Hello,

I run the workshops of a technical college. For our courses we need a floor-standing CNC engraving and milling machine: a gantry over a table, a cabinet under it and a tool rack. Other colleges in our purchasing group want it too, so plan for 20 machines a year.

Students engrave, drill and lightly mill plastics, wood, circuit board and aluminium. Plates of 600 x 300 mm must be worked all over in one clamping. Work and clamps stand up to 100 mm high and weigh up to 50 kg. The heaviest cut is 200 N, in aluminium with a 6 mm cutter. Finished sizes should hold ±0.1 mm. A job uses five tools, which the machine changes by itself. We own ISO 20 holders with a 33 mm flange; holder and tool weigh up to 2 kg. Moves across the table should reach 8 m/min.

The bay is 2.0 m wide and 1.5 m deep, with 2.0 m of headroom. Our hoist lifts 500 kg. We have 230 V single phase, 5 kW, and compressed air at 7 bar. The cut must be visible from the front and both sides, chips should stay off the floor, and an emergency stop belongs at the front. Students lean on everything, so the operator's screen must stand a push of 200 N. Spare cutters need a place in the machine.

We can pay about 30,000 euros each. A small machine builder with a sheet-metal and milling shop will make them. His largest bed takes flat plates up to 1.2 m, but he cannot machine anything as large as a cabinet, and two fitters do all the assembly.

Regards,
Head of workshops

## Design

## What 200 N at the tool asks for

The heaviest cut sets the stiffness. The beam's middle ends up 447 mm above the lowest tool tip, so 200 N front to back twists the beam with 200 x 0.447 = 89 N m. For rapid moves I allow 2 m/s², which reaches 10 m/min in 7 mm. The spindle needs 200 N x 3 mm = 0.6 N m with a 6 mm cutter; a bought 2.2 kW, 24,000 rpm unit gives 0.88 N m.

## Where the motion and the tools go

| Choice | Taken | Rejected, and why |
|---|---|---|
| Front-to-back motion | The gantry travels and the table stands still | With a moving table the rack, its air locks and the tool setter would ride along with 50 kg of work. The price is about 145 kg of moving gantry (estimate). |
| Rack | Behind the work | At the side, half the hood (94) and the bar's edge (32) take 126 of the 700 mm travel. That leaves 574, short of 600. |
| Gantry guides | Hung under a machined base plate | On the welded frame they would need seats that the builder cannot machine. |
| Gantry drive | One screw in the middle | Two screws need a second motor and drive. A cut 350 mm off centre gives 70 N m, or 233 N on each of four guide blocks 150 mm apart. Size 20 blocks, rated above 10 kN, carry that easily. |

Travels are 700 x 460 x 230 mm. The lowered head must stay 125 mm ahead of the rack's pocket line, 4 mm clear of the rack's bar, which leaves 330 mm of full-depth work. At its lowest the hood is 129 mm above the table, so work 100 mm high passes under it.

## A flat datum on an unmachined frame

The frame is welded mostly from 80 x 50 x 3 tube. An aluminium base plate, 1,010 x 1,020 x 20, lies on twelve laminated shims that are peeled to level it. The rail pads and the Y screw's housings are located on this plate, so rails and screw share one datum. This serves the price: no face of the frame needs milling.

The plate weighs 1.01 x 1.02 x 0.02 m³ x 2,700 = 56 kg. In steel it would weigh 162 kg and lift the estimated 390 kg to 496 kg, at the hoist's limit.

## A beam that does not bend away

The X rails lie in seats of an aluminium plate, 264 x 20. Alone over 1,096 mm, that plate would bend 200 x 1,096³ / (48 x 69,000 x 176,000) = 0.45 mm, far outside ±0.1. A steel box of 140 x 60 x 5 backs it. The box alone bends 200 x 1,096³ / (48 x 205,000 x 1,166,000) = 0.02 mm, and its twist moves the tip another 89,400 x 1,096 / (4 x 79,000 x 2,900,000) x 447 = 0.05 mm. Its end flanges carry the twist into the uprights. Its two pads are milled after welding, so that the plate is drawn onto a flat face.

The uprights are 25 mm aluminium, cranked back. Five fitting plates, nominally 2 mm, are ground at assembly to the gaps between uprights, brackets, beam and nut housing. So the screws do not pull these joints out of shape.

## Thrust on each axis

All three ball screws have a 5 mm lead, so 10 m/min is 2,000 rpm from 3,000 rpm motors. Moving masses are estimates.

| Axis | Needs | Motor gives, rated |
|---|---|---|
| Y, gantry | 200 cut + 145 kg x 2 + about 60 friction = 550 N | 2,700 N (750 W) |
| X, carriage | 200 + 44 kg x 2 + about 40 = 330 N | 1,400 N (400 W) |
| Z, slide | 206 weight + 200 + 42 + about 20 = 470 N | 1,400 N (400 W, with brake) |

The Y motor has more force than it needs and is a candidate for saving. Each screw has a pair of angular contact bearings at the motor end and a floating bearing at the other. X and Y run on size 20 rails, Z on size 15. On the X rails, 170 mm apart, the 89 N m puts about 260 N on each block, besides the head's weight.

## Changing tools without pulling them out of the rack

Six locked pockets stand 75 mm apart. The spindle's nose is wider (96 mm), but it stays 26 mm above the neighbours' pull studs. A spring pushes a finger into each holder's groove, so that the spindle can lift off; air withdraws all six together. With no air the tools stay held. A seventh seat, without a lock, serves for loading by hand.

All seven are bored 29 mm wide, so that a full-size ER16 nut, 28 mm across, passes; 23 mm would pass only the mini nut of 22. The 33 mm flange still rests on (33 - 29) / 2 = 2 mm all round. Under the loading seat the left post has a recess for the nut, 30 mm wide and 15 deep.

## Pieces for twenty machines a year

Twenty a year pays for no moulds or dies. Sheet parts use two main gauges, 1.5 and 2 mm, with the inner bend radius equal to the thickness, except at the guard's 10 mm corners.

| Pieces | Material | Process and what it asks |
|---|---|---|
| Frame tubes, arm, beam box | S235 | Sawn and welded; most frame holes are drilled after welding |
| Foot plates, gussets, flanges, backplate, chain arm | S235 | Laser-cut; only the chain arm is folded |
| Doors, guards, covers, boxes, hood | DC01 | Laser-cut, folded where needed, painted; nuts set in thin walls |
| Base plate, table, cross-tie, beam plate | 6061-T6 | Routed; the longest, 1,146 mm, fit the 1.2 m bed; rail seats in one set-up |
| Uprights, carriage, Z plates, slide, rack | 6061-T6 | Milled, but the Z side plates laser-cut; dowels locate the main joints |
| Bearing housings | 6061-T6 | Milled and bored |
| Y nut housing, lock fingers | S235 | Milled |
| Spacers | S235 | Turned |
| Fitting plates | DC01 | Laser-cut, ground to the gap |
| Panes | Polycarbonate | Routed |
| Relay board | FR4 | Board line |

Bought: spindle, holders, motors, drives, rails, screws, bearings, couplings, cylinders, valves, controller, switchgear, cable chains, feet, handles and slides.

## Power, air and the way to the head

5,000 W / 230 V = 22 A, so the inlet is rated 32 A and the main breaker 25 A. The electrics sit on a backplate in a gasketed box with a filter fan. A regulator sets the air to 6 bar, and a second one gives 4 bar for the spindle's seal.

The thickest moving cable is 9 mm, so the chains need a radius of 72 mm at eight diameters. They have 75 mm under the cross-tie and 100 mm behind the beam. Between them the cables climb the left upright. The last stretch hangs as a loop in the Z housing. There is room there for a radius of only 65 mm, about seven diameters of the spindle's cable, so that cable's life is to be tested.

## Building and greasing it

1. Weld and paint the frame; fit feet, electrics, air gear, arm and drawer.
2. Build the guides and Y drive under the base plate, lower it and level it.
3. Add cross-tie, table, guard and rack.
4. Stand the uprights, set the beam on their steps, with four fitting plates ground to their gaps.
5. Add the Z housing, slide and spindle, then console, screen, doors and cables.

Two fitters can do this only with lifting gear, as the base plate alone weighs 56 kg; the builder must be asked whether he has it.

The spindle has one dowel in a round hole and one in a slot, so the spacing of its holes need not match exactly. Y is greased from under the skirts and the tie, X from under the beam, Z with its side plates off. The Y motor comes out downwards with the table in place.

## Against the customer's list

| Target | Verdict |
|---|---|
| 600 x 300 plate, 100 high | Reach met: 700 x 330, with 129 under the hood. Clamping to be tested: beside such a plate only the outer M8 holes, 616 mm apart, stay free. Clamps that grip the plate's edges have to be chosen, or holes added farther out. The tool setter takes the front right corner. |
| Five tools, ISO 20, 2 kg | Met for holders whose collet nut is at most 28 mm across and passes the 29 mm pockets: six are locked, and 2 kg is in the Z sum. Missed for larger nuts, so the college's holders must be checked. Wider pockets would take away the 2 mm on which the flange rests; if larger nuts turn up, a rack that carries the holders by their grooves has to be worked out. |
| 200 N cut, ±0.1 mm | To be tested. The beam alone gives 0.07 mm at full cut, so finishing passes must be light. The Z blocks, 64 mm apart and 317 mm above the tip, add their tilt, and uprights and screws their share. This has to be worked out first; if the total passes 0.1, the blocks must stand farther apart. |
| 50 kg on the table | To be tested. Taken as a point load on plates that rest on all four edges, it sags the middle by 0.0116 x 490 x 880² / 73,400,000 = 0.06 mm; twelve supports will allow more. |
| 8 m/min | Met: 10 m/min in X and Y. The long X screw, about 17 mm at its root, may turn 15.1 x 10⁷ x 17 / 958² = 2,800 rpm before it whirls, and needs 2,000. |
| 2.0 x 1.5 x 2.0 m | Met only without the enclosure named below, and with the doors shut: 1,740 x 1,344 x 1,748 mm, gantry at its rear buffers. Missed for service if the bay ends at a wall: the back doors reach out 367 mm and find 335. Question to the college: is the back open, or can the machine be drawn forward for service? |
| 500 kg | To be tested by weighing, enclosure included; estimated at 390 kg without it |
| 230 V, 5 kW; 7 bar | Air met: it is used at 6 bar. Power to be tested: motors and 24 V supply total 3.9 kW before losses |
| View from three sides | Met at the sides: windows 655 mm long span the whole 460 mm travel. Met at the front: the window spans the whole 700 mm travel. One of 480 mm would leave 110 mm at each end where the cut is seen only at an angle or over the guard. |
| Chips off the floor | To be tested: the guard is 168 mm high and open above, so the enclosure must catch what flies over it |
| Stop at the front | Met: on the console |
| 200 N on the screen | To be tested: the arm hangs on two M10 screws in a 3 mm tube wall, and a push at the screen's middle twists that joint with 200 x 0.724 = 145 N m. The wall's stress is to be calculated beforehand; if it yields, the post needs a thicker plate there. |
| Place for spare cutters | Met: a drawer that opens 200 mm |
| 30,000 euros | Not costed: prices of the bought parts and the builder's hours must be added up before release. Served by the unmachined frame, the single Y screw and the lack of tooling. |

Other weak spots: the gantry runs outside the guard, so the college would need a fence or light curtain that is not included here. Instead, every machine must come with a clear-paned enclosure round the gantry's whole path. Its doors, and the cabinet's doors and drawer, through which a hand can reach the moving cross-tie, must stay locked until gantry and spindle stand, so that nobody is crushed. How it leaves the main switch in reach, its room in the bay, weight and price have to be worked out. In its working travel the tip can reach 2 mm below the table's face, to skim it; in other work only a software limit prevents that. The wall between the loading seat and the first pocket is 1.5 mm, but only over the seats' 3 mm depth; below, it is 35 - 29 = 6 mm.

## The gantry still runs in the open

The model that follows has no enclosure yet and no locks on the cabinet's doors and drawer, so keeping people away from the moving gantry is missed. Both hold up its release; so does the rack, if the college's holders turn out to have nuts wider than 28 mm.

design.py (build123d, millimetres) builds the pieces and their assembly, and ends with product, the parts list, where each made piece names the folder of its shop programs. Its other words: bodies: what moves as one, the first standing still; joins: how the copies of a body hold; joints: a tree, each at 0 in the pose drawn; stops: copies that meet at the end of a range; couples: gears, screws, belts and cables; cables: drawn only; order: each copy with the way it comes from, and how far; show: about six seconds of the product at work; slings: cloth or cord fast to two bodies; carries: the load of its use; yearly: how many are made in a year; spec: the ratings, loads, sizes and flows of such a product; drives: what moves each axis; tools: tool points with their payload. Part 1 of 5:

FILE: design.py
"""Cabinet gantry CNC engraving and milling machine with a tool rack."""

import math
from dataclasses import dataclass
from functools import cache
from itertools import accumulate

from build123d import *


SIDES = (-1, 1)
RIGHT, LEFT, BACK, FRONT, UP, DOWN = (1, 0, 0), (-1, 0, 0), (0, 1, 0), (0, -1, 0), (0, 0, 1), (0, 0, -1)
LOW, HIGH = (Align.CENTER, Align.CENTER, Align.MIN), (Align.CENTER, Align.CENTER, Align.MAX)
THIN, THICK = 1.5, 2  # the two gauges of sheet; a bend's inner radius is one thickness

# Threads (ISO 261), clearance holes (ISO 273) and counterbores
PITCH = {3: 0.5, 4: 0.7, 5: 0.8, 6: 1, 8: 1.25, 10: 1.5, 16: 2}
TAP_DRILL = {3: 2.5, 4: 3.3, 5: 4.2, 6: 5, 8: 6.8, 10: 8.5, 16: 14}
CLEARANCE = {3: 3.4, 4: 4.5, 5: 5.5, 6: 6.6, 8: 9, 10: 11}
COUNTERBORE = {4: 8, 5: 10, 6: 11, 8: 15, 10: 18}
CAP, BUTTON = "ISO4762", "ISO7380"
HEADS = {CAP: {3: (5.5, 3, 2.5), 4: (7, 4, 3), 5: (8.5, 5, 4), 6: (10, 6, 5), 8: (13, 8, 6), 10: (16, 10, 8)},  # across, high, key
         BUTTON: {3: (5.7, 1.65, 2), 4: (7.6, 2.2, 2.5), 5: (9.5, 2.75, 3), 6: (10.5, 3.3, 4)}}
LEAD_IN = 0.5
DOWEL_D, DOWEL_L, DOWEL_FIT, DOWEL_DRILL = 6, 20, 0.02, 5.85  # ISO 2338, tight in one piece and easy in the other
RIVET_HOLE, RIVET_SINK, RIVET_NECK, RIVET_L = 9, 1, 5, 12  # countersunk blind rivet nut M6, as set
CLINCH, CLINCH_SHANK_L = {3: (4.2, 6.3, 1.5), 4: (5.4, 7.9, 2)}, 0.9  # self-clinching nuts: shank, body and its height
FIT_T = 2  # shims and fitting plates, peeled or ground at assembly to the gap that is measured
NIPPLE_THREAD_L, GREASE_FITTING = 4, 12  # grease nipples, DIN 71412, and the grease line's fittings

# Cabinet frame of welded tube
CAB_X, CAB_Y, CAB_BOTTOM, CAB_TOP = 465, 510, 90, 840  # half width, half depth, heights
TUBE_A, TUBE_B, TUBE_WALL, TUBE_R = 50, 80, 3, 3
HEAD_RAIL_H, MID_RAIL_Z = 120, 550
OPEN_X, OPEN_Y = CAB_X - TUBE_A, CAB_Y - TUBE_B  # inner faces of the posts
POST_X, POST_Y = CAB_X - TUBE_A / 2, CAB_Y - TUBE_B / 2
SILL_TOP, MID_RAIL_TOP = CAB_BOTTOM + TUBE_A, MID_RAIL_Z + TUBE_A
BEARER, BEARER_XS = 40, (-200, 190, 335)
FLOOR_X, FLOOR_Y, FLOOR_TOP = OPEN_X - 6, 481, SILL_TOP + THICK
FOOT_PLATE, FOOT_PLATE_T, FOOT_INSET = 90, 10, 25
FOOT_D, FOOT_THREAD, FOOT_H, FOOT_NUT_H = 65, 16, 110, 8
TAB_W, TAB_T, TAB_XS = 50, 5, (-390, 105)
GUSSET_W, GUSSET_H = 30, 25  # in the upper corners of the rear opening

# Doors, drawer, panel and console
DOOR_W, DOOR_H, DOOR_D, DOOR_GAP = 411, 406, 25, 2
DOOR_X, DOOR_Z = DOOR_W / 2 + 1, (SILL_TOP + MID_RAIL_Z) / 2
PIVOT_U, PIVOT_V, PIVOT_D, PIVOT_THREAD_L, DOOR_SWING = 30 - DOOR_W / 2, 14, 8, 11, 133
PIVOT_LS = {"Low pivot": 4, "Top pivot": 6}  # the upper shoulder takes up the error of the welded opening
CATCH_X, CATCH_V, CATCH_PITCH = 45, 40, 36
HANDLE_D, HANDLE_SPAN, HANDLE_H, HANDLE_R, HANDLE_U = 16, 128, 45, 18, DOOR_W / 2 - 54
DRAWER_X, DRAWER_Z, DRAWER_W, DRAWER_H, DRAWER_D, DRAWER_OUT = 278, 651, 287, 157, 15, 200
DRAWER_Y = -CAB_Y - DRAWER_D - 0.5
BIN_W, BIN_L, BIN_H, BIN_Z = 234, 320, 80, 610
SLIDE_L, SLIDE_H, SLIDE_T, SLIDE_Z, SLIDE_Y = 300, 35, 12.7, 650, -505
SLIDE_OUTER_HOLES, SLIDE_INNER_HOLES = (110, 270), (35, 250)
CRADLE_W, CRADLE_H = BIN_W + 2 * SLIDE_T + 2 * THICK, 72
PANEL_X, PANEL_Z = (-413, 132), (602, 718)
CONSOLE_X, CONSOLE_W, CONSOLE_D, CONSOLE_Z, CONSOLE_H = -117, 440, 145, 695, 140
CONSOLE_FLAT, CONSOLE_SLOPE, CONSOLE_LIP = 43, 43, 20
CONSOLE_RUN = (CONSOLE_D - CONSOLE_FLAT) / math.cos(math.radians(CONSOLE_SLOPE))
CONSOLE_FRONT = CONSOLE_H - CONSOLE_RUN * math.sin(math.radians(CONSOLE_SLOPE))
BUTTON_HOLE, BUTTON_PITCH, BUTTON_DOWN = 22.3, 80, 52  # IEC 60947-5-1 panel holes
CONSOLE_WAY, WAY_D = (-100, 790), 20  # cable hole through console and head rail
GROMMET_D, GROMMET_BORE, GROMMET_LIP, GROMMET_BARB = 24, 17, 1.5, 0.5  # snap bushes

# Base plate, table and guard
BASE_X, BASE_T = 505, 20
BASE_Z = CAB_TOP + FIT_T  # it is levelled on a shim at each screw, so that the welded frame does not warp it
BASE_TOP = BASE_Z + BASE_T
SKIRT_X, SKIRT_H, SKIRT_LEG = 524, 72, 32
TABLE_X, TABLE_Y, TABLE_T = 450, 460, 15
TABLE_TOP = BASE_TOP + TABLE_T
GRID, GRID_COLUMNS, GRID_ROWS, GRID_Y, GRID_THREAD = 88, 8, 3, -253, 8
GUARD_X, GUARD_Y, GUARD_H, GUARD_R, GUARD_FLANGE, GUARD_SILL = 475, 502, 168, 10, 22, 34
FRONT_WINDOW, SIDE_WINDOW, GUARD_JOINT = 350, (-400, 255), -70  # the front window spans the spindle's whole travel
GUARD_HOLE_D, GUARD_HOLE_Z = 70, 126
PANE_T, PANE_LAP = 5, 20
PANE_H = GUARD_H - GUARD_SILL + PANE_LAP

# Tool rack
HEAD_X, SPINDLE_Y = -110, 72
POCKET_XS = [-75 + 75 * k for k in range(6)]  # a wall stands between the first seat and the loading seat
RACK_XS, RACK_Y, RACK_POST, RACK_FOOT = (-120, 335), 92, (20, 80), (70, 105, 10)
BAR_X, BAR_Y, BAR_Z, BAR_T = (-132, 347), (40, 140), 1034, 16
BAR_TOP = BAR_Z + BAR_T
STRIP_T, STRIP_H = 25, 38
SEAT_D, SEAT_DEPTH, POCKET_D = 33.5, 3, 29  # the pockets pass an ER16 nut, 28 across, and carry the flange on 2 all round
RELIEF_W, RELIEF_DEPTH, RELIEF_L = 30, 15, 70  # room for the tool and its nut in the loading seat
GAUGE_Z, GAUGE_D, TAPER_L, TAPER, HOLDER_FLANGE = BAR_TOP + 11, 22.225, 27, 7 / 24, 33  # ISO 20 taper, 7:24
TOOL_L, TOOL_D = 78, 16
LOCK_Z, LOCK_STROKE, LOCK_BODY, LOCK_L, LOCK_HOLES = 1072, 10, 29, 60, 18  # ISO 21287 cylinder, bore 16
FINGER_Y, FINGER_W, FINGER_T, FINGER_L, FINGER_H, TONGUE_T, FINGER_LIFT = 104, 20, 9, 19, 29, 4.5, 0.7
LOCK_PORT_Y, LOCK_SWITCH, CYLINDER_GROOVE = 172, 24, (5, 2.5)
SETTER_AT, SETTER_D, SETTER_H, SETTER_FOOT = (335, -375), 32, 60, (60, 36, 8)  # tool length setter
TABLE_WAYS, TABLE_WAY_D = ((305, LOCK_PORT_Y), (305, 192), (335, -420)), 12  # for the locks' hose, their switches' lead and the setter's lead
HOSE_D, SLEEVE_FIT = 6, 0.8


@dataclass(frozen=True)
class Guide:
    """A size of profile rail and its block, ISO 12090-1."""
    size: int
    rail_h: float
    screw: int
    sink: float
    height: float
    block_w: float
    block_l: float
    steel_l: float
    holes: tuple
    depth: float
    nipple: int


@dataclass(frozen=True)
class Servo:
    flange: float
    length: float
    pilot: float
    circle: float
    shaft: float
    shaft_l: float


@dataclass(frozen=True)
class Drive:
    """A ball screw drive along z from the fixed bearings' shoulder; the motor is at -z and the base at y = rise."""
    at: Location
    d: int
    thread: float
    nut: tuple  # body, flange, across flats, bolt circle, screw: DIN 69051-5
    journal: tuple  # diameter, length, length of its thread
    stub: tuple  # diameter, length
    bearing: tuple  # outside, width
    tail: tuple  # floating end: diameter, length, groove, groove width
    tail_bearing: tuple
    coupling: tuple  # diameter, length
    servo: Servo
    motor_z: float
    rise: float
    nut_z: float
    nut_y: tuple  # the nut housing, from its underside to its top
    buffer_y: float
    housing_w: float


def widened(travel, by):
    return (travel[0] - by, travel[1] + by)


RAIL_PITCH, RAIL_SEAT = 60, 2
GUIDE_20 = Guide(20, 17.5, 5, 8.5, 30, 44, 77.5, 50.5, (36, 32), 6, 6)
GUIDE_15 = Guide(15, 15, 4, 5.3, 28, 34, 61.4, 39.4, (26, 26), 5, 4)
SERVO_400, SERVO_750 = Servo(68, 184, 60, 75, 14, 30), Servo(80, 112, 70, 90, 19, 35)  # flange IEC 60072 FF75, and the 80 mm servo frame
SERVO_FLANGE_T, LEAD = 8, 5
HOUSING_LIP, HOUSING_WALL, CAP_T = 4, 9, 6
HOUSING_FOOT, HOUSING_EDGE = (60, 24), 11  # a fixed housing's foot, long and thick, and its two rows of screws from the edges
CAP_GAP = 0.4  # the fixed bearings stand so far out of their housing, so that the cap always clamps them
NUT_HOUSING_W, NUT_HOUSING_L, NUT_FLANGE_T, NUT_L = 84, 40, 10, 51
BUFFER = 20  # rubber end stop, across and high
SENSOR, SENSOR_HOLE, SENSOR_GAP, HUB = (28, 8, 13), 18, 1, (70, 24, 18)

# Each axis works through its travel. Its limit switches trip beyond that, and its range ends on the buffers, farther out than it needs to stop
X_TRAVEL, Y_TRAVEL, Z_TRAVEL = (-350 - HEAD_X, 350 - HEAD_X), (-455, 5), (-108, 122)
X_HOME, Y_HOME, Z_HOME, LIMIT_PAST = X_TRAVEL[0] + 15, Y_TRAVEL[1] - 15, Z_TRAVEL[1] - 1, 4
X_RANGE, Y_RANGE, Z_RANGE = widened(X_TRAVEL, 12), widened(Y_TRAVEL, 12), widened(Z_TRAVEL, 8)

# Y axis and gantry
Y_RAIL_X, Y_RAIL_Y, Y_RAIL_Z, Y_RAIL_L, Y_BLOCK_SPAN = 478, -30, 800, 920, 150
PAD_WEB, PAD_FLANGE, PAD_BELOW, PAD_SCREW_PITCH = 11, (24, 10), 15, 80  # the Y rails hang from the base plate, as the Y screw does
PAD_X, PAD_TOP = Y_RAIL_X - PAD_WEB, BASE_Z + RAIL_SEAT
GANTRY_X, GANTRY_Y, GANTRY_L, UPRIGHT_T = 573, 265, 230, 25
TIE_Z, TIE_T = 720, 20
TIE_TOP = TIE_Z + TIE_T
BRACKET_X, BRACKET_WEB, BRACKET_FOOT, BRACKET_H = Y_RAIL_X + GUIDE_20.height, 12, 25, 85
UPRIGHT_IN = GANTRY_X - UPRIGHT_T
BEAM_FRONT, BEAM_FACE, BEAM_T, BEAM_BACK, BEAM_Z, BEAM_H = 335, 480, 20, 560, 1190, 264
BEAM_TOP, BEAM_MID = BEAM_Z + BEAM_H, BEAM_Z + BEAM_H / 2
CRANK_FRONT, CRANK_REAR, CRANK_R = (1040, 1132), (955, 1047), 12
BEAM_BOX, BEAM_BOX_WALL, BEAM_PAD, BEAM_PAD_Z, BEAM_FLANGE = (60, 140), 5, (930, 8, 30), 50, (10, 66, 200)
BEAM_BOX_BACK = BEAM_FACE + BEAM_T + BEAM_PAD[1] + BEAM_BOX[0]
END_T, COVER_SLOT = 15, 8
COVER_SHELF, COVER_SHELF_X, GREASE_WINDOW = 93, 555, (40, 56)
Y_SCREW_Z, Y_SHOULDER, Y_BRACKET, Y_EARS = 788, 231, (88, 44, 16), (140, 16)
Y_NUT_FRONT = GANTRY_Y - GANTRY_L / 2
Y = Drive(Location(Plane((0, Y_SHOULDER, Y_SCREW_Z), RIGHT, FRONT)), 25, 572, (40, 62, 48, 51, 6), (20, 53, 15), (17, 20), (42, 12), (20, 16, 19, 1.3), (42, 12),
          (40, 42), SERVO_750, -111, BASE_Z - Y_SCREW_Z, Y_SHOULDER - Y_NUT_FRONT - NUT_HOUSING_L, (TIE_TOP + FIT_T - Y_SCREW_Z, 50), 36, 76)

# X axis and carriage
X_RAIL_L, X_RAIL_SPAN, X_BLOCK_SPAN = 940, 170, 130
X_SCREW_Y, X_SHOULDER = 400, -479
CARRIAGE_W, CARRIAGE_T, CARRIAGE_Z = 186, 20, (1135, 1432)
CARRIAGE_Y = BEAM_FACE + RAIL_SEAT - GUIDE_20.height - CARRIAGE_T
SHOE_W, SHOE_T, STRAP_W, STRAP_T, STRAP_GROOVE = 140, 50, 100, 20, 10
X_NUT_X = -SHOE_W / 2 - 2  # its flange stands beside the shoe, where a grease gun reaches it
X = Drive(Location(Plane((X_SHOULDER, X_SCREW_Y, BEAM_MID), DOWN, RIGHT)), 20, 958, (36, 58, 44, 47, 6), (15, 40, 12), (12, 20), (32, 9), (15, 13, 14.3, 1.1), (32, 9),
          (32, 32), SERVO_400, -GANTRY_X - X_SHOULDER, BEAM_FACE - X_SCREW_Y, HEAD_X + X_NUT_X - X_SHOULDER, (-24, CARRIAGE_Y - X_SCREW_Y), 42, 76)

# Z axis and spindle
Z_RAIL_L, Z_RAIL_Z, Z_RAIL_SPAN, Z_BLOCK_SPAN = 380, 1308, 110, 64
Z_W, Z_FRONT, Z_BACK, Z_BOTTOM, Z_TOP = 220, 166, 311, 1105, 1564
Z_END_T, Z_SIDE_T, Z_BACK_T, Z_COVER_W = 12, 6, 15, 142
Z_FACE, Z_INNER = Z_BACK - Z_BACK_T, Z_W - 2 * Z_SIDE_T
Z_SCREW_Y, Z_SHOULDER = 232, 1481
Z_WAY_X, Z_WAY_SIZE, Z_LEAD_WAY, LEAD_WAY_D = 63, (26, 25), (-48, 1524), 12  # cable ways
SADDLE_W, SADDLE_T, SADDLE_Z, SADDLE_TOP = 188, 12, 1300, 1353  # SADDLE_Z: midway between its blocks
SADDLE_Y = Z_FACE + RAIL_SEAT - GUIDE_15.height - SADDLE_T
CHEEK_T, CHEEK_Y, CHEEK_Z, CHEEK_H = 15, 161, 1286, 92
CHEEK_X = (SADDLE_W - CHEEK_T) / 2
HOOD_W, HOOD_FRONT, HOOD_Z, HOOD_H, ARCH_W, ARCH_H = 188, -18, 1114, 228, 74, 105
PLATE_W, PLATE_T, PLATE_Z = HOOD_W - 2 * THIN, 15, (1135, 1335)
ADAPTER_W, ADAPTER_T, ADAPTER_Z = 160, 20, (1150, 1335)
SPINDLE_DOWEL_ZS = (1230, 1320)  # the lower dowel places the spindle, the upper one keeps it upright
DOWEL_SLOT, DOWEL_SLOT_R, DOWEL_SLOT_DEPTH = (DOWEL_D + 2 * DOWEL_FIT, 9), 2.5, DOWEL_L / 2 + 1  # holds a dowel sideways and leaves its height free
SPINDLE_W, NOSE_D, NOSE_Z, NOSE_PORT_Z, BODY_Z, SHAFT_D = 108, 96, 65, 94, (154, 465), 32
COWL_D, COWL_H, COWL_NECK, COWL_CAP_H, GRILLE_D, GRILLE_PITCH = 92, 50, 76, 22, 62, 7
SPINDLE_BOX, SPINDLE_BOX_Z = (68, 26, 52), 320  # terminals and air inlets
Z = Drive(Location(Plane((HEAD_X, Z_SCREW_Y, Z_SHOULDER), LEFT, DOWN)), 16, 365, (28, 48, 40, 38, 5), (12, 36, 14), (10, 15), (28, 8), (10, 11, 9.6, 1.1), (26, 8),
          (32, 32), SERVO_400, Z_SHOULDER - Z_TOP, Z_FACE - Z_SCREW_Y, Z_SHOULDER - SADDLE_Z - NUT_HOUSING_L / 2, (-21, SADDLE_Y - Z_SCREW_Y), 32, 68)
DRIVES = {"X": X, "Y": Y, "Z": Z}

# Cables lie side by side in two chains, whose radius is eight diameters or more, and in flat clips between them
HEAD_LOOM_DS = {"Z sensors": 6, "Z motor": 9, "spindle signals": 5, "tool air": HOSE_D, "seal air": HOSE_D, "spindle": 9}
LOOM_DS = {"earth": 4, "X sensors": 5, "X motor": 9, **HEAD_LOOM_DS}
LOOM_W, HEAD_LOOM_W, LOOM_GAP, Z_LOOM_D = 75, 50, 1, 20
CLIP_T, CLIP_W, CLIP_SLOT, CHAIN_H, CHAIN_FOOT, LINK = 1.4, 12, 10, 17, 22, 20
LOOM_RISE = CHAIN_H / 2 + CLIP_T  # from the face that a chain or flat clip is screwed to, to the cables' middle
Y_CHAIN_L, X_CHAIN_L, X_CHAIN_R = 510, 720, 100  # between their feet
TROUGH_X, TROUGH_W, Y_CHAIN_YS = -170, 124, (-50, 175)
LOOM_Y, LOOM_KNEE, LOOM_SLANT, X_LEAD_WAY = 275, 990, 20, (470, 1165)  # up the outside of the left upright
SHELF_X, SHELF_Z, SHELF_W, X_CHAIN_Y, X_CHAIN_X = (-520, 400), 1170, 104, 620, -50
CHAIN_ARM_X, CHAIN_ARM_T, CHAIN_ARM_Z, CHAIN_ARM_TOP, CHAIN_ARM_LOOM = (-150, 20), 3, 1460, 1518, -118
Z_LOOP_Y, Z_LOOP_Z = 198, 1194  # the plane of the loop that hangs in the Z housing, and its lowest point as drawn

# Arm and control box
ARM, ARM_X, ARM_Z, ARM_FLANGE_T, ARM_CAP, ARM_CAP_T = 70, 788, 595, 10, 116, 8
ARM_WAY_Z, ARM_WAY_X, SLEEVE_BORE = 578, 330, 14
PENDANT_W, PENDANT_D, PENDANT_Y, PENDANT_Z = 386, 212, -378, 1051  # outside of the box, its back and underside
FACE_W, FACE_D = PENDANT_W + 2 * THIN + 0.6, 20
SCREEN_WINDOW, SCREEN_UP, SMALL_WINDOW, SMALL_AT, WINDOW_R = (312, 148), 75, (62, 107), (125, -98), 8
SCREEN, SCREEN_STUDS = (350, 166, 45), (336, 120)

# Electrical box and air box
EBOX_X, EBOX_Y, EBOX_H, EBOX_RIM, BOX_FOOT = (110, 390), (-400, 178), 399, 24, 26
EBOX_TOP, EBOX_MID, EBOX_L = FLOOR_TOP + EBOX_H, sum(EBOX_Y) / 2, EBOX_Y[1] - EBOX_Y[0]
GASKET_W, GASKET_T = 20, 2  # foam of 3, as the lid squeezes it
FAN, FAN_T, FAN_HOLES, FILTER, FILTER_T, FILTER_AT = 120, 25, 105, 150, 12, ((-120, -90), (150, 90))
BACKPLATE, BACKPLATE_T, BOSS_D, BOSS_H = (520, 340), 4, 12, 12
DIN_RAIL, DIN_RAIL_T, DIN_RAIL_AT = (380, 35, 7.5), 1, (68, -100)  # top-hat rail, EN 60715
ENTRY_X, ENTRY_Y, ENTRY_PITCH = 150, 12, 20
ENTRY_DS = {"mains": 11, "earth": 4, "console": 7, "panel": 7, "valves": 6, "rack": 4, "Y sensors": 5, "Y motor": 9,
            **{name: LOOM_DS[name] for name in ("spindle", "spindle signals", "Z motor", "Z sensors", "X motor", "X sensors")}}
SWITCH_X, SWITCH_Y, SWITCH_Z, SWITCH_T = -422, (-OPEN_Y, -320), (440, 712), 4  # plate for the main switch and the inlet, in the open left side
ISOLATOR_Z, ISOLATOR_CASE, FEED_XS = 645, (100, 80, 56), (-290, ENTRY_X)
INLET_Z, INLET, INLET_HOLES, INLET_T, INLET_RISE = 495, 90, 74, 5, 42
BOARD, BOARD_HOLES, BOARD_T, BOARD_AT, STANDOFF_H = (120, 80), (110, 70), 1.6, (-190, -105), 8
BOARD_TERMINALS = {"supply": (40, -33), "inputs": (-34, -33), "brake": (-40, 33), "valves": (34, 33)}
LUG_AT, LUG_W, LUG_T, LUG_REACH, LUG_TUBE, LUG_WASHER_T = (-65, -158), 8, 1.7, 15, 4.8, 1
EARTH_BOSS, EARTH_XS = (80, 30, 8), (-30, -80)
AIR_PORT, AIR_PITCH = 13.16, 1.337  # G1/4, ISO 228
ABOX_X, ABOX_Y, ABOX_H = (172, 372), (260, 455), 260
AIR_WINDOW = (160, 200)
# Switchgear on the backplate: its middle, and its width, height and depth
GEAR = {"Servo drive": ([(-225, 70), (-160, 70), (-95, 70)], (55, 160, 150)), "Inverter": ([(5, 70)], (110, 160, 150)), "Power supply": ([(125, 70)], (97, 159, 30)),
        "Mains filter": ([(215, 90)], (52, 110, 45))}
# Switchgear on the rail, from the rear to the front, and its width, height and depth
RAIL_GEAR = {"End stop": (8, 46, 35), "Terminal block": (80, 50, 45), "Drive breaker": (18, 82, 75), "Bus coupler": (80, 100, 75), "Safety relay": (45, 100, 110),
             "Contactor": (45, 80, 85), "Control breaker": (18, 82, 75), "Breaker": (36, 82, 75)}
RAIL_ROW = ["End stop", "Terminal block", *3 * ["Drive breaker"], "Bus coupler", "Safety relay", "Contactor", "Control breaker", "Breaker", "End stop"]
AIR_GEAR = {"Air regulator": ([(50, 0)], (50, 150, 55)), "Air valve": ([(-20, 10), (-60, 10)], (22, 90, 30)), "Seal regulator": ([(-25, -70)], (30, 60, 30))}
GEAR_TURN = {"Seal regulator": 90}  # it lies crosswise under the valves
EAR, EAR_T = 14, 3
GEAR_SIZES = {**{name: size for name, (_, size) in {**GEAR, **AIR_GEAR}.items()}, **RAIL_GEAR}


# ---------------------------------------------------------------- where the copies and their screws stand

@dataclass(frozen=True)
class Screws:
    """A set of like screws. grip: from under the head to the tapped piece; sink: depth of the counterbore."""
    head: str
    d: int
    length: int
    grip: float
    seats: list
    sink: float = 0


def facing(way, points):
    return [Location(Plane(point, z_dir=way)) for point in points]


def either(value):
    return (-value, value)


def rail_holes(length):
    count = int((length - 14) // RAIL_PITCH) + 1
    return [RAIL_PITCH * (k - (count - 1) / 2) for k in range(count)]


def block_seats(blocks, guide, grip):
    return [at * Pos(u, v, guide.height + grip) for at in blocks for u in either(guide.holes[0] / 2) for v in either(guide.holes[1] / 2)]


def rail_seats(rails, guide, length):
    return [at * Pos(u, 0, guide.rail_h - guide.sink) for at in rails for u in rail_holes(length)]


AT, SCREWS = {}, {}
HALF_TURN = Rot(0, 0, 180)

# Frame
AT["Post"] = [Pos(x, y, CAB_BOTTOM) for x, y in ((-POST_X, -POST_Y), (-POST_X, POST_Y), (POST_X, POST_Y))]
AT["Arm post"] = [Pos(POST_X, -POST_Y, CAB_BOTTOM)]
AT["Low side rail"] = [Pos(x, 0, CAB_BOTTOM + TUBE_B / 2) for x in either(POST_X)]
AT["Top side rail"] = [Pos(x, 0, CAB_TOP - TUBE_B / 2) for x in either(POST_X)]
AT["Front sill"], AT["Rear sill"] = ([Pos(0, y, SILL_TOP - TUBE_A / 2)] for y in either(POST_Y))
AT["Front mid rail"], AT["Rear mid rail"] = ([Pos(0, y, MID_RAIL_Z + TUBE_A / 2)] for y in either(POST_Y))
AT["Front head rail"] = [Pos(0, TUBE_A / 2 - CAB_Y, CAB_TOP - HEAD_RAIL_H / 2)]
AT["Rear head rail"] = [Pos(0, CAB_Y - TUBE_A / 2, CAB_TOP - TUBE_B / 2)]
AT["Floor bearer"] = [Pos(x, 0, SILL_TOP - BEARER / 2) for x in BEARER_XS]
AT["Panel tab"] = [Pos(x, THICK - CAB_Y, MID_RAIL_TOP) for x in TAB_XS]
AT["Gusset"] = [Pos(x, OPEN_Y + TUBE_R, MID_RAIL_Z) for x in either(OPEN_X - GUSSET_W / 2)]
CORNERS = [Pos(sx * (CAB_X - FOOT_INSET), sy * (CAB_Y - FOOT_INSET), 0) * Rot(0, 0, turn) for sx, sy, turn in ((-1, -1, 0), (1, -1, 90), (1, 1, 180), (-1, 1, 270))]
AT["Foot plate"] = [at * Pos(0, 0, CAB_BOTTOM - FOOT_PLATE_T) for at in CORNERS]
AT["Foot nut"] = [at * Pos(0, 0, -FOOT_NUT_H) for at in AT["Foot plate"]]
AT["Foot"] = CORNERS
AT["Switch plate"] = [Location(Plane((SWITCH_X, sum(SWITCH_Y) / 2, sum(SWITCH_Z) / 2), UP, LEFT))]
AT["Floor"] = [Pos(0, 0, SILL_TOP)]

# Doors: front left and right, rear right and left; a right-hand door is a left-hand one upside down
AT["Door"], AT["Rear door"] = ([turn * Pos(s * DOOR_X, -CAB_Y, DOOR_Z) * Rot(0, 90 + 90 * s, 0) for s in SIDES] for turn in (Rot(), HALF_TURN))
PIVOTS = [(at * Pos(PIVOT_U, PIVOT_V, 0)).position for at in AT["Door"] + AT["Rear door"]]
AT["Low pivot"] = facing(UP, [(p.X, p.Y, SILL_TOP) for p in PIVOTS])
AT["Top pivot"] = facing(DOWN, [(p.X, p.Y, MID_RAIL_Z) for p in PIVOTS])
AT["Door washer"] = AT["Low pivot"]
AT["Door handle"] = [at * Pos(HANDLE_U, 0, 0) for at in AT["Door"] + AT["Rear door"]]
AT["Door catch"] = [turn * Pos(x, -CAB_Y, z) * Rot(0, flip, 0) for z, flip in ((FLOOR_TOP, 0), (MID_RAIL_Z, 180)) for turn in (Rot(), HALF_TURN) for x in either(CATCH_X)]  # at both free corners of each door
CATCH_SEATS = [at * Pos(u, CATCH_V - 2, EAR_T) for at in AT["Door catch"] for u in either(CATCH_PITCH / 2)]
HANDLE_SEATS = facing(BACK, [(0, THIN, z) for z in either(HANDLE_SPAN / 2)])
SCREWS["Door handle screw"] = Screws(BUTTON, 6, 12, THIN, [at * spot for at in AT["Door handle"] for spot in HANDLE_SEATS])
SCREWS["Catch screw"], SCREWS["Top catch screw"] = Screws(BUTTON, 3, 10, EAR_T + THICK, CATCH_SEATS[:8]), Screws(BUTTON, 3, 8, EAR_T, CATCH_SEATS[8:])
SCREWS["Floor screw"] = Screws(BUTTON, 6, 16, THICK, facing(UP, [(BEARER_XS[0], y, FLOOR_TOP) for y in (EBOX_Y[0] - 14, EBOX_Y[1] + 14, ABOX_Y[0] - 14)]))

# Drawer, panel and console
AT["Drawer front"] = [Pos(DRAWER_X, DRAWER_Y, DRAWER_Z)]
AT["Drawer bin"] = [Pos(DRAWER_X, DRAWER_Y + THIN, BIN_Z)]
AT["Drawer handle"] = [Pos(DRAWER_X, DRAWER_Y, DRAWER_Z + 6) * Rot(0, 90, 0)]
AT["Drawer cradle"] = [Pos(DRAWER_X, SLIDE_Y, MID_RAIL_TOP)]
AT["Slide channel"] = AT["Slide runner"] = [Location(Plane((DRAWER_X + s * (BIN_W / 2 + SLIDE_T), SLIDE_Y, SLIDE_Z), BACK, (-s, 0, 0))) for s in SIDES]
SCREWS["Drawer handle screw"] = Screws(BUTTON, 6, 12, THIN, [AT["Drawer handle"][0] * seat for seat in HANDLE_SEATS])
SCREWS["Channel screw"] = Screws(BUTTON, 4, 6, THICK, [at * Pos(u, 0, -THICK) * Rot(180, 0, 0) for at in AT["Slide channel"] for u in SLIDE_OUTER_HOLES])
SCREWS["Runner screw"] = Screws(BUTTON, 4, 6, THIN, [at * Pos(u, 0, SLIDE_T + THIN) for at in AT["Slide runner"] for u in SLIDE_INNER_HOLES])
SCREWS["Cradle screw"] = Screws(BUTTON, 6, 16, THICK, facing(UP, [(DRAWER_X + x, -POST_Y + y, MID_RAIL_TOP + THICK) for x in either(90) for y in either(24)]))
AT["Front panel"] = [Pos(sum(PANEL_X) / 2, -CAB_Y, sum(PANEL_Z) / 2)]
SCREWS["Panel screw"] = Screws(BUTTON, 5, 8, THICK, facing(FRONT, [(x, -CAB_Y, z) for x in TAB_XS for z in (625, 688)]))
AT["Console"] = AT["Console lid"] = [Pos(CONSOLE_X, -CAB_Y, CONSOLE_Z)]
SLOPE = Pos(0, -CONSOLE_FLAT, CONSOLE_H) * Rot(CONSOLE_SLOPE, 0, 0)  # on the lid's face, -y down the slope
BUTTON_SEATS = [SLOPE * Pos(BUTTON_PITCH * k, -BUTTON_DOWN, 0) for k in range(-2, 3)]
AT["Button nut"] = [AT["Console"][0] * seat for seat in BUTTON_SEATS]
AT["Push button"] = AT["Button contacts"] = AT["Button nut"][:4]
AT["Stop button"] = AT["Stop contacts"] = AT["Button nut"][4:]
SCREWS["Console screw"] = Screws(BUTTON, 6, 16, THIN, facing(FRONT, [(CONSOLE_X + x, -CAB_Y - THIN, z) for x in either(170) for z in (760, 815)]))
SCREWS["Console lid screw"] = Screws(BUTTON, 3, 6, THIN, [AT["Console"][0] * SLOPE * Pos(x, -y, 0) for x in either(CONSOLE_W / 2 - 12) for y in (18, CONSOLE_RUN - 20)])

# Base plate, table, guard
AT["Base plate"], AT["Table"] = [Pos(0, 0, BASE_Z)], [Pos(0, 0, BASE_TOP)]
AT["Skirt"] = [turn * Pos(SKIRT_X, 0, BASE_Z) for turn in (Rot(), HALF_TURN)]
AT["Rail pad"] = [Pos(0, Y_RAIL_Y, Y_RAIL_Z) * turn * Pos(Y_RAIL_X, 0, 0) for turn in (Rot(), HALF_TURN)]
AT["Front guard"] = AT["Rear guard"] = [Pos(0, 0, BASE_TOP)]
PANE_Z = BASE_TOP + GUARD_H - PANE_H
AT["Front pane"] = [Location(Plane((0, THICK - GUARD_Y, PANE_Z + PANE_H / 2), LEFT, BACK))]
AT["Side pane"] = [Location(Plane((s * (GUARD_X - THICK), sum(SIDE_WINDOW) / 2, PANE_Z + PANE_H / 2), (0, -s, 0), (-s, 0, 0))) for s in SIDES]
FRONT_PANE_L, SIDE_PANE_L = 2 * (FRONT_WINDOW + PANE_LAP), SIDE_WINDOW[1] - SIDE_WINDOW[0] + 2 * PANE_LAP
BASE_BOLTS = [(x, y) for x in either(POST_X) for y in (-360, -120, 120, 360)] + [(x, y) for x in either(200) for y in either(CAB_Y - TUBE_A / 2 - 15)]
AT["Base shim"] = [Pos(x, y, CAB_TOP) for x, y in BASE_BOLTS]
SCREWS["Base screw"] = Screws(CAP, 6, 30, BASE_T - 7 + FIT_T, facing(UP, [(x, y, BASE_TOP - 7) for x, y in BASE_BOLTS]), 7)
SCREWS["Skirt screw"] = Screws(BUTTON, 4, 10, THIN, facing(DOWN, [(x, y, BASE_Z - THIN) for x in either(SKIRT_X - SKIRT_LEG + 8) for y in (*either(470), *either(120))]))
SCREWS["Rail pad screw"] = Screws(CAP, 6, 20, PAD_FLANGE[1], facing(DOWN, [(x, Y_RAIL_Y + PAD_SCREW_PITCH * (k - 5.5), PAD_TOP - PAD_FLANGE[1]) for x in either(Y_RAIL_X + 6) for k in range(12)]))
SCREWS["Table screw"] = Screws(CAP, 8, 20, TABLE_T - 9, facing(UP, [(x, y, TABLE_TOP - 9) for x in either(380) for y in (-385, 0, 385)]), 9)
GUARD_BOLTS = [(x, y) for x in (-400, 0, 400) for y in either(GUARD_Y - 13)] + [(x, y) for x in either(GUARD_X - 13) for y in (-440, GUARD_JOINT - 30, GUARD_JOINT + 30, 440)]
SCREWS["Guard screw"] = Screws(BUTTON, 5, 10, THICK, facing(UP, [(x, y, BASE_TOP + THICK) for x, y in GUARD_BOLTS]))
AT["Pane nut"] = [at * Pos(u, v, PANE_T) for name, length in (("Front pane", FRONT_PANE_L), ("Side pane", SIDE_PANE_L)) for at in AT[name]
                  for u in either(length / 2 - PANE_LAP / 2) for v in either(PANE_H / 2 - 25)]
SCREWS["Pane screw"] = Screws(BUTTON, 4, 12, THICK + PANE_T, [at * Pos(0, 0, -THICK - PANE_T) * Rot(180, 0, 0) for at in AT["Pane nut"]])

# Tool rack
AT["Rack foot"] = [Pos(x, RACK_Y, TABLE_TOP) for x in RACK_XS]
AT["Left rack post"], AT["Right rack post"] = ([at * Pos(0, 0, RACK_FOOT[2])] for at in AT["Rack foot"])
AT["Rack bar"] = [Pos(sum(BAR_X) / 2, sum(BAR_Y) / 2, BAR_Z)]
STRIP_Y = BAR_Y[1] - STRIP_T / 2
AT["Rack strip"] = [Pos(sum(BAR_X) / 2, STRIP_Y, BAR_TOP)]
AT["Lock cylinder"] = AT["Lock rod"] = [Location(Plane((x, BAR_Y[1], LOCK_Z), RIGHT, FRONT)) for x in POCKET_XS]
AT["Lock finger"] = [Pos(x, FINGER_Y, BAR_TOP + FINGER_LIFT) for x in POCKET_XS]
LOCK_FITTINGS = [Pos(x, LOCK_PORT_Y, LOCK_Z - LOCK_BODY / 2) for x in POCKET_XS]
AT["Lock elbow"], AT["Lock tee"] = LOCK_FITTINGS[:1], LOCK_FITTINGS[1:]  # the elbow closes the end of the air line
AT["Lock switch"] = [at * Pos(-LOCK_BODY / 2, 0, -LOCK_L + 8) for at in AT["Lock cylinder"]]  # in the left groove, where the piston stands when the finger is out of the way
AT["Table sleeve"] = [Pos(*way, BASE_TOP) for way in TABLE_WAYS]
AT["Tool setter"] = [Pos(*SETTER_AT, TABLE_TOP)]
SCREWS["Setter screw"] = Screws(CAP, 5, 16, SETTER_FOOT[2], [AT["Tool setter"][0] * Pos(u, 0, SETTER_FOOT[2]) for u in either(SETTER_FOOT[0] / 2 - 7)])
AT["Tool holder"] = AT["Cutter"] = [Pos(x, SPINDLE_Y, GAUGE_Z) for x in (HEAD_X, *POCKET_XS)]
SCREWS["Rack post screw"] = Screws(CAP, 6, 16, RACK_FOOT[2] - 6.5, facing(DOWN, [(x, RACK_Y + y, TABLE_TOP + 6.5) for x in RACK_XS for y in either(25)]), 6.5)
SCREWS["Rack foot screw"] = Screws(CAP, 6, 16, RACK_FOOT[2] - 6.5, facing(UP, [(x + u, RACK_Y + v, TABLE_TOP + RACK_FOOT[2] - 6.5) for x in RACK_XS for u in either(24) for v in either(40)]), 6.5)
SCREWS["Rack bar screw"] = Screws(CAP, 6, 20, BAR_T - 7, facing(UP, [(x, RACK_Y + 8, BAR_TOP - 7) for x in RACK_XS]), 7)
SCREWS["Rack strip screw"] = Screws(CAP, 6, 60, STRIP_H + BAR_T - 7, facing(UP, [(x, STRIP_Y - 3, BAR_TOP + STRIP_H - 7) for x in RACK_XS]), 7)
SCREWS["Strip middle screw"] = Screws(CAP, 6, 20, BAR_T - 7, facing(DOWN, [((a + b) / 2, STRIP_Y, BAR_Z + 7) for a, b in (POCKET_XS[1:3], POCKET_XS[3:5])]), 7)
SCREWS["Cylinder screw"] = Screws(CAP, 4, 25, STRIP_T - 7, [at * Pos(u, u, STRIP_T - 7) for at in AT["Lock cylinder"] for u in either(LOCK_HOLES / 2)], 7)
SCREWS["Finger screw"] = Screws(BUTTON, 4, 16, FINGER_T, facing(FRONT, [(x, FINGER_Y - FINGER_T, LOCK_Z) for x in POCKET_XS]))

# Guides
AT["Y rail"] = [Location(Plane((s * Y_RAIL_X, Y_RAIL_Y, Y_RAIL_Z), BACK, (s, 0, 0))) for s in (1, -1)]
AT["Y block"] = [at * Pos(GANTRY_Y - Y_RAIL_Y, 0, 0) * turn * Pos(Y_BLOCK_SPAN / 2, 0, 0) for at in AT["Y rail"] for turn in (HALF_TURN, Rot())]
AT["X rail"] = [Location(Plane((0, BEAM_FACE + RAIL_SEAT, BEAM_MID + z), RIGHT, FRONT)) for z in either(X_RAIL_SPAN / 2)]
AT["X block"] = [at * Pos(HEAD_X, 0, 0) * turn * Pos(X_BLOCK_SPAN / 2, 0, 0) for at in AT["X rail"] for turn in (HALF_TURN, Rot())]
AT["Z rail"] = [Location(Plane((HEAD_X + x, Z_FACE + RAIL_SEAT, Z_RAIL_Z), UP, FRONT)) for x in either(Z_RAIL_SPAN / 2)]
AT["Z block"] = [at * Pos(SADDLE_Z - Z_RAIL_Z + u, 0, 0) * turn for at, turn in zip(AT["Z rail"], (HALF_TURN, Rot())) for u in either(Z_BLOCK_SPAN / 2)]
for axis, guide, length, plate, grip, screw in (("Y", GUIDE_20, Y_RAIL_L, BRACKET_WEB, 6.7, 12), ("X", GUIDE_20, X_RAIL_L, CARRIAGE_T, 10.7, 16), ("Z", GUIDE_15, Z_RAIL_L, SADDLE_T, 7.6, 12)):
    SCREWS[f"{axis} rail screw"] = Screws(CAP, guide.screw, 16 if axis == "Z" else 20, guide.rail_h - guide.sink, rail_seats(AT[f"{axis} rail"], guide, length))
    SCREWS[f"{axis} block screw"] = Screws(CAP, guide.screw, screw, grip, block_seats(AT[f"{axis} block"], guide, grip), plate - grip)


def coupling_z(drive):
    """Midway between the ends of the screw and the motor's shaft."""
    return (drive.motor_z + drive.servo.shaft_l - drive.journal[1] - drive.stub[1]) / 2


def cap_pitch(drive):
    return drive.bearing[0] / 2 + 1


def nut_holes(drive):
    return [(drive.nut[3] / 2 * math.cos(math.radians(a)), drive.nut[3] / 2 * math.sin(math.radians(a))) for a in (0, 45, 135, 180, 225, 315)]


# Ball screw drives
TO_MOTOR = Rot(180, 0, 0)
for axis, drive in DRIVES.items():
    width, base_t = drive.bearing[1], Z_BACK_T if axis == "Z" else BEAM_T
    feet = [HOUSING_LIP - HOUSING_EDGE, HOUSING_LIP - HOUSING_FOOT[0] + HOUSING_EDGE]
    dowels = [(x, sum(feet) / 2) for x in either(drive.housing_w / 2 - HOUSING_EDGE)]
    for part in ("screw", "fixed housing"):
        AT[f"{axis} {part}"] = [drive.at]
    AT[f"{axis} nut"] = AT[f"{axis} nut housing"] = [drive.at * Pos(0, 0, drive.nut_z)]
    AT[f"{axis} bearing inner"] = AT[f"{axis} bearing outer"] = [drive.at * Pos(0, 0, -k * width) for k in (1, 2)]
    AT[f"{axis} bearing cap"] = AT[f"{axis} spacer"] = [drive.at * Pos(0, 0, -2 * width) * TO_MOTOR]
    AT[f"{axis} lock nut"] = [drive.at * Pos(0, 0, drive.journal[2] - drive.journal[1] - 1) * TO_MOTOR]
    AT[f"{axis} tail inner"] = AT[f"{axis} tail outer"] = [drive.at * Pos(0, 0, drive.thread)]
    AT[f"{axis} circlip"] = [drive.at * Pos(0, 0, drive.thread + drive.tail_bearing[1])]
    AT[f"{axis} screw hub"] = AT[f"{axis} spider"] = [drive.at * Pos(0, 0, coupling_z(drive))]
    AT[f"{axis} motor hub"] = [drive.at * Pos(0, 0, coupling_z(drive)) * Rot(0, 0, 60) * TO_MOTOR]
    AT[f"{axis} motor"] = AT[f"{axis} rotor"] = [drive.at * Pos(0, 0, drive.motor_z)]
    AT[f"{axis} buffer"] = AT[f"{axis} buffer stud"] = [drive.at * Pos(0, drive.buffer_y, HOUSING_LIP),
                                                        drive.at * Pos(0, drive.buffer_y, drive.thread - (1 if axis == "Z" else HOUSING_LIP)) * TO_MOTOR]
    if axis != "Z":
        AT[f"{axis} tail housing"] = [drive.at * Pos(0, 0, drive.thread - HOUSING_LIP)]
        feet.append(drive.thread + (drive.tail[1] - HOUSING_LIP) / 2)
        dowels += [(x, feet[-1]) for x in either(12)]
    AT[f"{axis} housing dowel"] = [drive.at * at for at in facing(FRONT, [(x, drive.rise + DOWEL_L / 2, z) for x, z in dowels])]
    bolts = [(x, z) for z in feet for x in either(drive.housing_w / 2 - HOUSING_EDGE)]
    SCREWS[f"{axis} housing screw"] = Screws(CAP, 8, base_t + 5, base_t - 9, [drive.at * at for at in facing(BACK, [(x, drive.rise + base_t - 9, z) for x, z in bolts])], 9)
    SCREWS[f"{axis} cap screw"] = Screws(CAP, 4, 16, CAP_T + CAP_GAP, [AT[f"{axis} bearing cap"][0] * Pos(x, y, CAP_T) for x in either(cap_pitch(drive)) for y in either(cap_pitch(drive))])
    SCREWS[f"{axis} nut screw"] = Screws(CAP, drive.nut[4], 20, NUT_FLANGE_T, [AT[f"{axis} nut"][0] * at for at in facing(DOWN, [(x, y, -NUT_FLANGE_T) for x, y in nut_holes(drive)])])
    spots = [(x, z) for x in either(34) for z in (10, NUT_HOUSING_L - 10)]
    if axis == "Y":
        carrier = Screws(CAP, 6, 25, TIE_T - 7 + FIT_T, [AT["Y nut"][0] * at for at in facing(FRONT, [(x, drive.nut_y[0] - FIT_T - TIE_T + 7, z) for x, z in spots])], 7)
    else:
        carrier = Screws(CAP, 6, 60 if axis == "X" else 50, drive.nut_y[1] - drive.nut_y[0] - 7, [AT[f"{axis} nut"][0] * at for at in facing(FRONT, [(x, drive.nut_y[0] + 7, z) for x, z in spots])], 7)
    SCREWS[f"{axis} carrier screw"] = carrier
    SCREWS[f"{axis} motor screw"] = Screws(CAP, 5, 16, SERVO_FLANGE_T, [AT[f"{axis} motor"][0] * Rot(0, 0, a) * Pos(drive.servo.circle / 2, 0, -SERVO_FLANGE_T) * TO_MOTOR for a in (45, 135, 225, 315)])
AT["Y motor bracket"] = AT["Y motor"]  # screwed on from below, so that it comes out with its motor while the table stays on
SCREWS["Motor bracket screw"] = Screws(CAP, 8, 30, Y_EARS[1], [AT["Y motor"][0] * at for at in facing(FRONT, [(x, Y.rise - Y_EARS[1], Y_BRACKET[2] / 2) for x in either(Y_EARS[0] / 2 - 10)])])
AT["Motor bracket dowel"] = [AT["Y motor"][0] * at for at in facing(FRONT, [(x, Y.rise + DOWEL_L / 2, Y_BRACKET[2] / 2) for x in either(40)])]
AT["Nut fitting plate"] = [Pos(0, Y_NUT_FRONT + NUT_HOUSING_L / 2, TIE_TOP)]


def block_port(guide):
    """The grease port: in the end of a large block, and in the side of a small one."""
    if guide is GUIDE_20:
        return Location(Plane((guide.block_l / 2, 0, guide.height - 6.5), BACK, RIGHT))
    return Location(Plane(((guide.block_l + guide.steel_l) / 4, 0.6 - guide.block_w / 2, guide.height - 7), RIGHT, FRONT))


def nut_port(drive):
    """The grease port in the rim of a ball nut's flange, between two of its screws."""
    return Rot(0, 0, 22.5 if drive is Z else -22.5) * Location(Plane((drive.nut[1] / 2, 0, -NUT_FLANGE_T / 2), DOWN, RIGHT))


# Greasing: Y from under the skirts and the tie, X from under the beam, Z with the side plates off. A line feeds the Y nut from a nipple at the tie's end
AT["X nipple"], AT["Y nipple"] = ([Location(Plane(port.origin, DOWN, port.z_dir)) for port in (Plane(at * block_port(GUIDE_20)) for at in AT[f"{axis} block"])] for axis in "XY")
AT["Z nipple"] = [at * block_port(GUIDE_15) for at in AT["Z block"]]
AT["X nut nipple"], AT["Z nut nipple"], y_port = ([AT[f"{axis} nut"][0] * nut_port(DRIVES[axis])] for axis in "XZY")
TIE_PORT = (490, Y_NUT_FRONT + NUT_HOUSING_L + NUT_FLANGE_T / 2)
AT["Y nut nipple"], AT["Grease union"], AT["Grease elbow"] = facing(DOWN, [(*TIE_PORT, TIE_Z)]), y_port, [Location(Plane((*TIE_PORT, TIE_TOP), LEFT, UP))]

# Limit and home sensors, each beside the steel that it senses, and the hubs that gather their leads
X_STEEL, Z_STEEL = (X_BLOCK_SPAN + GUIDE_20.steel_l) / 2, (Z_BLOCK_SPAN + GUIDE_15.steel_l) / 2
(x_low, x_high), (y_low, y_high), (z_low, z_high) = (widened(travel, LIMIT_PAST) for travel in (X_TRAVEL, Y_TRAVEL, Z_TRAVEL))
X_SENSOR_XS = (HEAD_X - X_STEEL + x_low, HEAD_X - X_STEEL + X_HOME, HEAD_X + X_STEEL + x_high)
Y_SENSOR_YS = (Y_NUT_FRONT + y_low, Y_NUT_FRONT + NUT_HOUSING_L + Y_HOME, Y_NUT_FRONT + NUT_HOUSING_L + y_high)
Z_SENSOR_ZS = (SADDLE_Z - Z_STEEL + z_low, SADDLE_Z + Z_STEEL + Z_HOME, SADDLE_Z + Z_STEEL + z_high)
AT["Y sensor"] = [Location(Plane((NUT_HOUSING_W / 2 + SENSOR_GAP, y, BASE_Z), RIGHT, DOWN)) for y in Y_SENSOR_YS]
AT["X sensor"] = [Location(Plane((x, BEAM_FACE, BEAM_MID - X_RAIL_SPAN / 2 + GUIDE_20.block_w / 2 + SENSOR_GAP), UP, FRONT)) for x in X_SENSOR_XS]
AT["Z sensor"] = [Location(Plane((HEAD_X + s * (Z_RAIL_SPAN / 2 + GUIDE_15.block_w / 2 + SENSOR_GAP), Z_FACE, z), (s, 0, 0), FRONT)) for s, z in zip((-1, -1, 1), Z_SENSOR_ZS)]
AT["Y hub"] = [Location(Plane((120, 330, BASE_Z), RIGHT, DOWN))]
AT["X hub"] = [Location(Plane((-520, BEAM_FACE, 1260), RIGHT, FRONT))]
AT["Z hub"] = [Location(Plane((HEAD_X - 86, Z_FACE, 1515), UP, FRONT))]

for axis in DRIVES:
    SCREWS[f"{axis} sensor screw"] = Screws(CAP, 3, 20, SENSOR[2], [at * Pos(SENSOR_HOLE, 0, SENSOR[2]) for at in AT[f"{axis} sensor"]])
    SCREWS[f"{axis} hub screw"] = Screws(CAP, 4, 25, HUB[2], [AT[f"{axis} hub"][0] * Pos(u, 0, HUB[2]) for u in either(HUB[0] / 2 - 6)])

# Gantry
UPRIGHT_X, END_X = GANTRY_X - UPRIGHT_T / 2, GANTRY_X - END_T / 2
AT["Cross tie"] = [Pos(0, GANTRY_Y, TIE_Z)]
AT["Y bracket"] = [Pos(0, GANTRY_Y, TIE_TOP) * turn * Pos(BRACKET_X, 0, 0) for turn in (Rot(), HALF_TURN)]
AT["Left upright"], AT["Right upright"] = ([Pos(x, GANTRY_Y, TIE_TOP)] for x in either(UPRIGHT_X))
AT["Beam plate"] = [Pos(0, BEAM_FACE, BEAM_MID)]
AT["Beam box"] = [Pos(0, BEAM_BOX_BACK - BEAM_BOX[0] / 2, BEAM_MID)]
AT["Beam pad"] = [Pos(0, BEAM_FACE + BEAM_T, BEAM_MID + z) for z in either(BEAM_PAD_Z)]
AT["Beam flange"] = [Location(Plane((s * (UPRIGHT_IN - FIT_T), BEAM_BOX_BACK - BEAM_FLANGE[1] / 2, BEAM_MID), BACK, (-s, 0, 0))) for s in SIDES]
AT["Beam fitting plate"] = [at * Pos(0, 0, -FIT_T) for at in AT["Beam flange"]]
AT["Bracket fitting plate"] = [Location(Plane((s * UPRIGHT_IN, GANTRY_Y, TIE_TOP + BRACKET_FOOT / 2), BACK, (-s, 0, 0))) for s in SIDES]
AT["Motor end plate"], AT["Far end plate"] = ([Pos(x, BEAM_FACE, BEAM_MID)] for x in either(END_X))
AT["Beam cover"], AT["Beam lid"] = [Pos(0, BEAM_FRONT, BEAM_Z)], [Pos(0, BEAM_FRONT, BEAM_TOP)]
AT["Upright dowel"] = [Pos(x, GANTRY_Y + y, TIE_TOP - DOWEL_L / 2) for x in either(UPRIGHT_X) for y in either(68)]
AT["Beam dowel"] = facing(FRONT, [(x, BEAM_FACE + BEAM_T + DOWEL_L / 2, BEAM_MID + z) for x in either(UPRIGHT_X) for z in either(118)])
AT["End plate dowel"] = facing(FRONT, [(1 - END_X, BEAM_FACE + DOWEL_L / 2, BEAM_MID + z) for z in either(50)])
SCREWS["Bracket screw"] = Screws(CAP, 8, 25, TIE_T - 9, facing(DOWN, [(x, GANTRY_Y + y, TIE_Z + 9) for x in either(BRACKET_X + 25) for y in (*either(100), *either(52))]), 9)
SCREWS["Upright screw"] = Screws(CAP, 10, 30, TIE_T - 11, facing(DOWN, [(x, GANTRY_Y + y, TIE_Z + 11) for x in either(UPRIGHT_X) for y in (*either(100), *either(35))]), 11)
SCREWS["Upright side screw"] = Screws(CAP, 8, 35, UPRIGHT_T - 9 + FIT_T, [at for s in SIDES for at in facing((s, 0, 0), [(s * (GANTRY_X - 9), GANTRY_Y + y, TIE_TOP + BRACKET_FOOT / 2) for y in either(82)])], 9)
SCREWS["Beam screw"] = Screws(CAP, 10, 75, BEAM_BACK - BEAM_FACE - BEAM_T, facing(BACK, [(x, BEAM_BACK, BEAM_MID + z) for x in either(UPRIGHT_X) for z in (*either(99), *either(33))]))
SCREWS["End plate screw"] = Screws(CAP, 6, 25, BEAM_T - 7, facing(BACK, [(x, BEAM_FACE + BEAM_T - 7, BEAM_MID + z) for x in either(END_X - 1) for z in (0, *either(66))]), 7)
SCREWS["Beam box screw"] = Screws(CAP, 8, 20, BEAM_T - 9, facing(FRONT, [(x, BEAM_FACE + 9, BEAM_MID + z) for z in either(BEAM_PAD_Z) for x in (0, *either(225), *either(340), *either(455))]), 9)
SCREWS["Beam flange screw"] = Screws(CAP, 8, 25, BEAM_FLANGE[0] + FIT_T, [at * Pos(u, v, BEAM_FLANGE[0]) for at in AT["Beam flange"] for u in (-20, 12) for v in either(BEAM_BOX[1] / 2 + 13)])
SCREWS["Beam cover screw"] = Screws(BUTTON, 4, 10, THICK, facing(FRONT, [(x, BEAM_FRONT - THICK, BEAM_MID + z) for x in either(END_X) for z in (*either(105), *either(35))]))
SCREWS["Beam lid screw"] = Screws(BUTTON, 4, 10, THIN, facing(UP, [(x, y, BEAM_TOP + THIN) for x in either(END_X) for y in (350, 447, 544)]))

# Carriage and Z housing
SHOE_Z, Z_MID = CARRIAGE_Z[0] + SHOE_T / 2, (Z_TOP + Z_BOTTOM) / 2
AT["Carriage plate"] = [Pos(HEAD_X, CARRIAGE_Y, CARRIAGE_Z[0])]
AT["Carriage shoe"] = [Pos(HEAD_X, Z_BACK, SHOE_Z)]
AT["Carriage strap"] = [Pos(HEAD_X, Z_BACK, CARRIAGE_Z[1])]
AT["Z back plate"] = [Pos(HEAD_X, Z_FACE, Z_MID)]
AT["Z top plate"], AT["Z bottom plate"] = [Pos(HEAD_X, Z_SCREW_Y, Z_TOP - Z_END_T)], [Pos(HEAD_X, Z_SCREW_Y, Z_BOTTOM)]
AT["Z side plate"] = [Pos(HEAD_X + x, Z_BACK, Z_BOTTOM) for x in either((Z_W - Z_SIDE_T) / 2)]
AT["Z cover"] = [Pos(HEAD_X, Z_FRONT, Z_MID)]
AT["Shoe dowel"] = facing(BACK, [(HEAD_X + x, Z_BACK - DOWEL_L / 2, SHOE_Z) for x in either(Z_RAIL_SPAN / 2)])
Z_BACK_Y = Z_BACK - Z_BACK_T / 2
AT["Z top dowel"] = facing(UP, [(HEAD_X + x, Z_BACK_Y, Z_TOP - Z_END_T - DOWEL_L / 2) for x in (-55, 8)])
AT["Z bottom dowel"] = facing(DOWN, [(HEAD_X + x, Z_BACK_Y, Z_BOTTOM + Z_END_T + DOWEL_L / 2) for x in either(42)])
SHOE_ROWS = [SHOE_Z + z for z in either(SHOE_T / 2 - 12)]
SCREWS["Shoe rear screw"] = Screws(CAP, 8, 30, CARRIAGE_T - 9, facing(BACK, [(HEAD_X + x, CARRIAGE_Y + CARRIAGE_T - 9, z) for x in (0, *either(54)) for z in SHOE_ROWS]), 9)
SCREWS["Shoe front screw"] = Screws(CAP, 8, 25, Z_BACK_T - 9, facing(FRONT, [(HEAD_X + x, Z_FACE + 9, z) for x in (*either(35), *either(17)) for z in SHOE_ROWS]), 9)
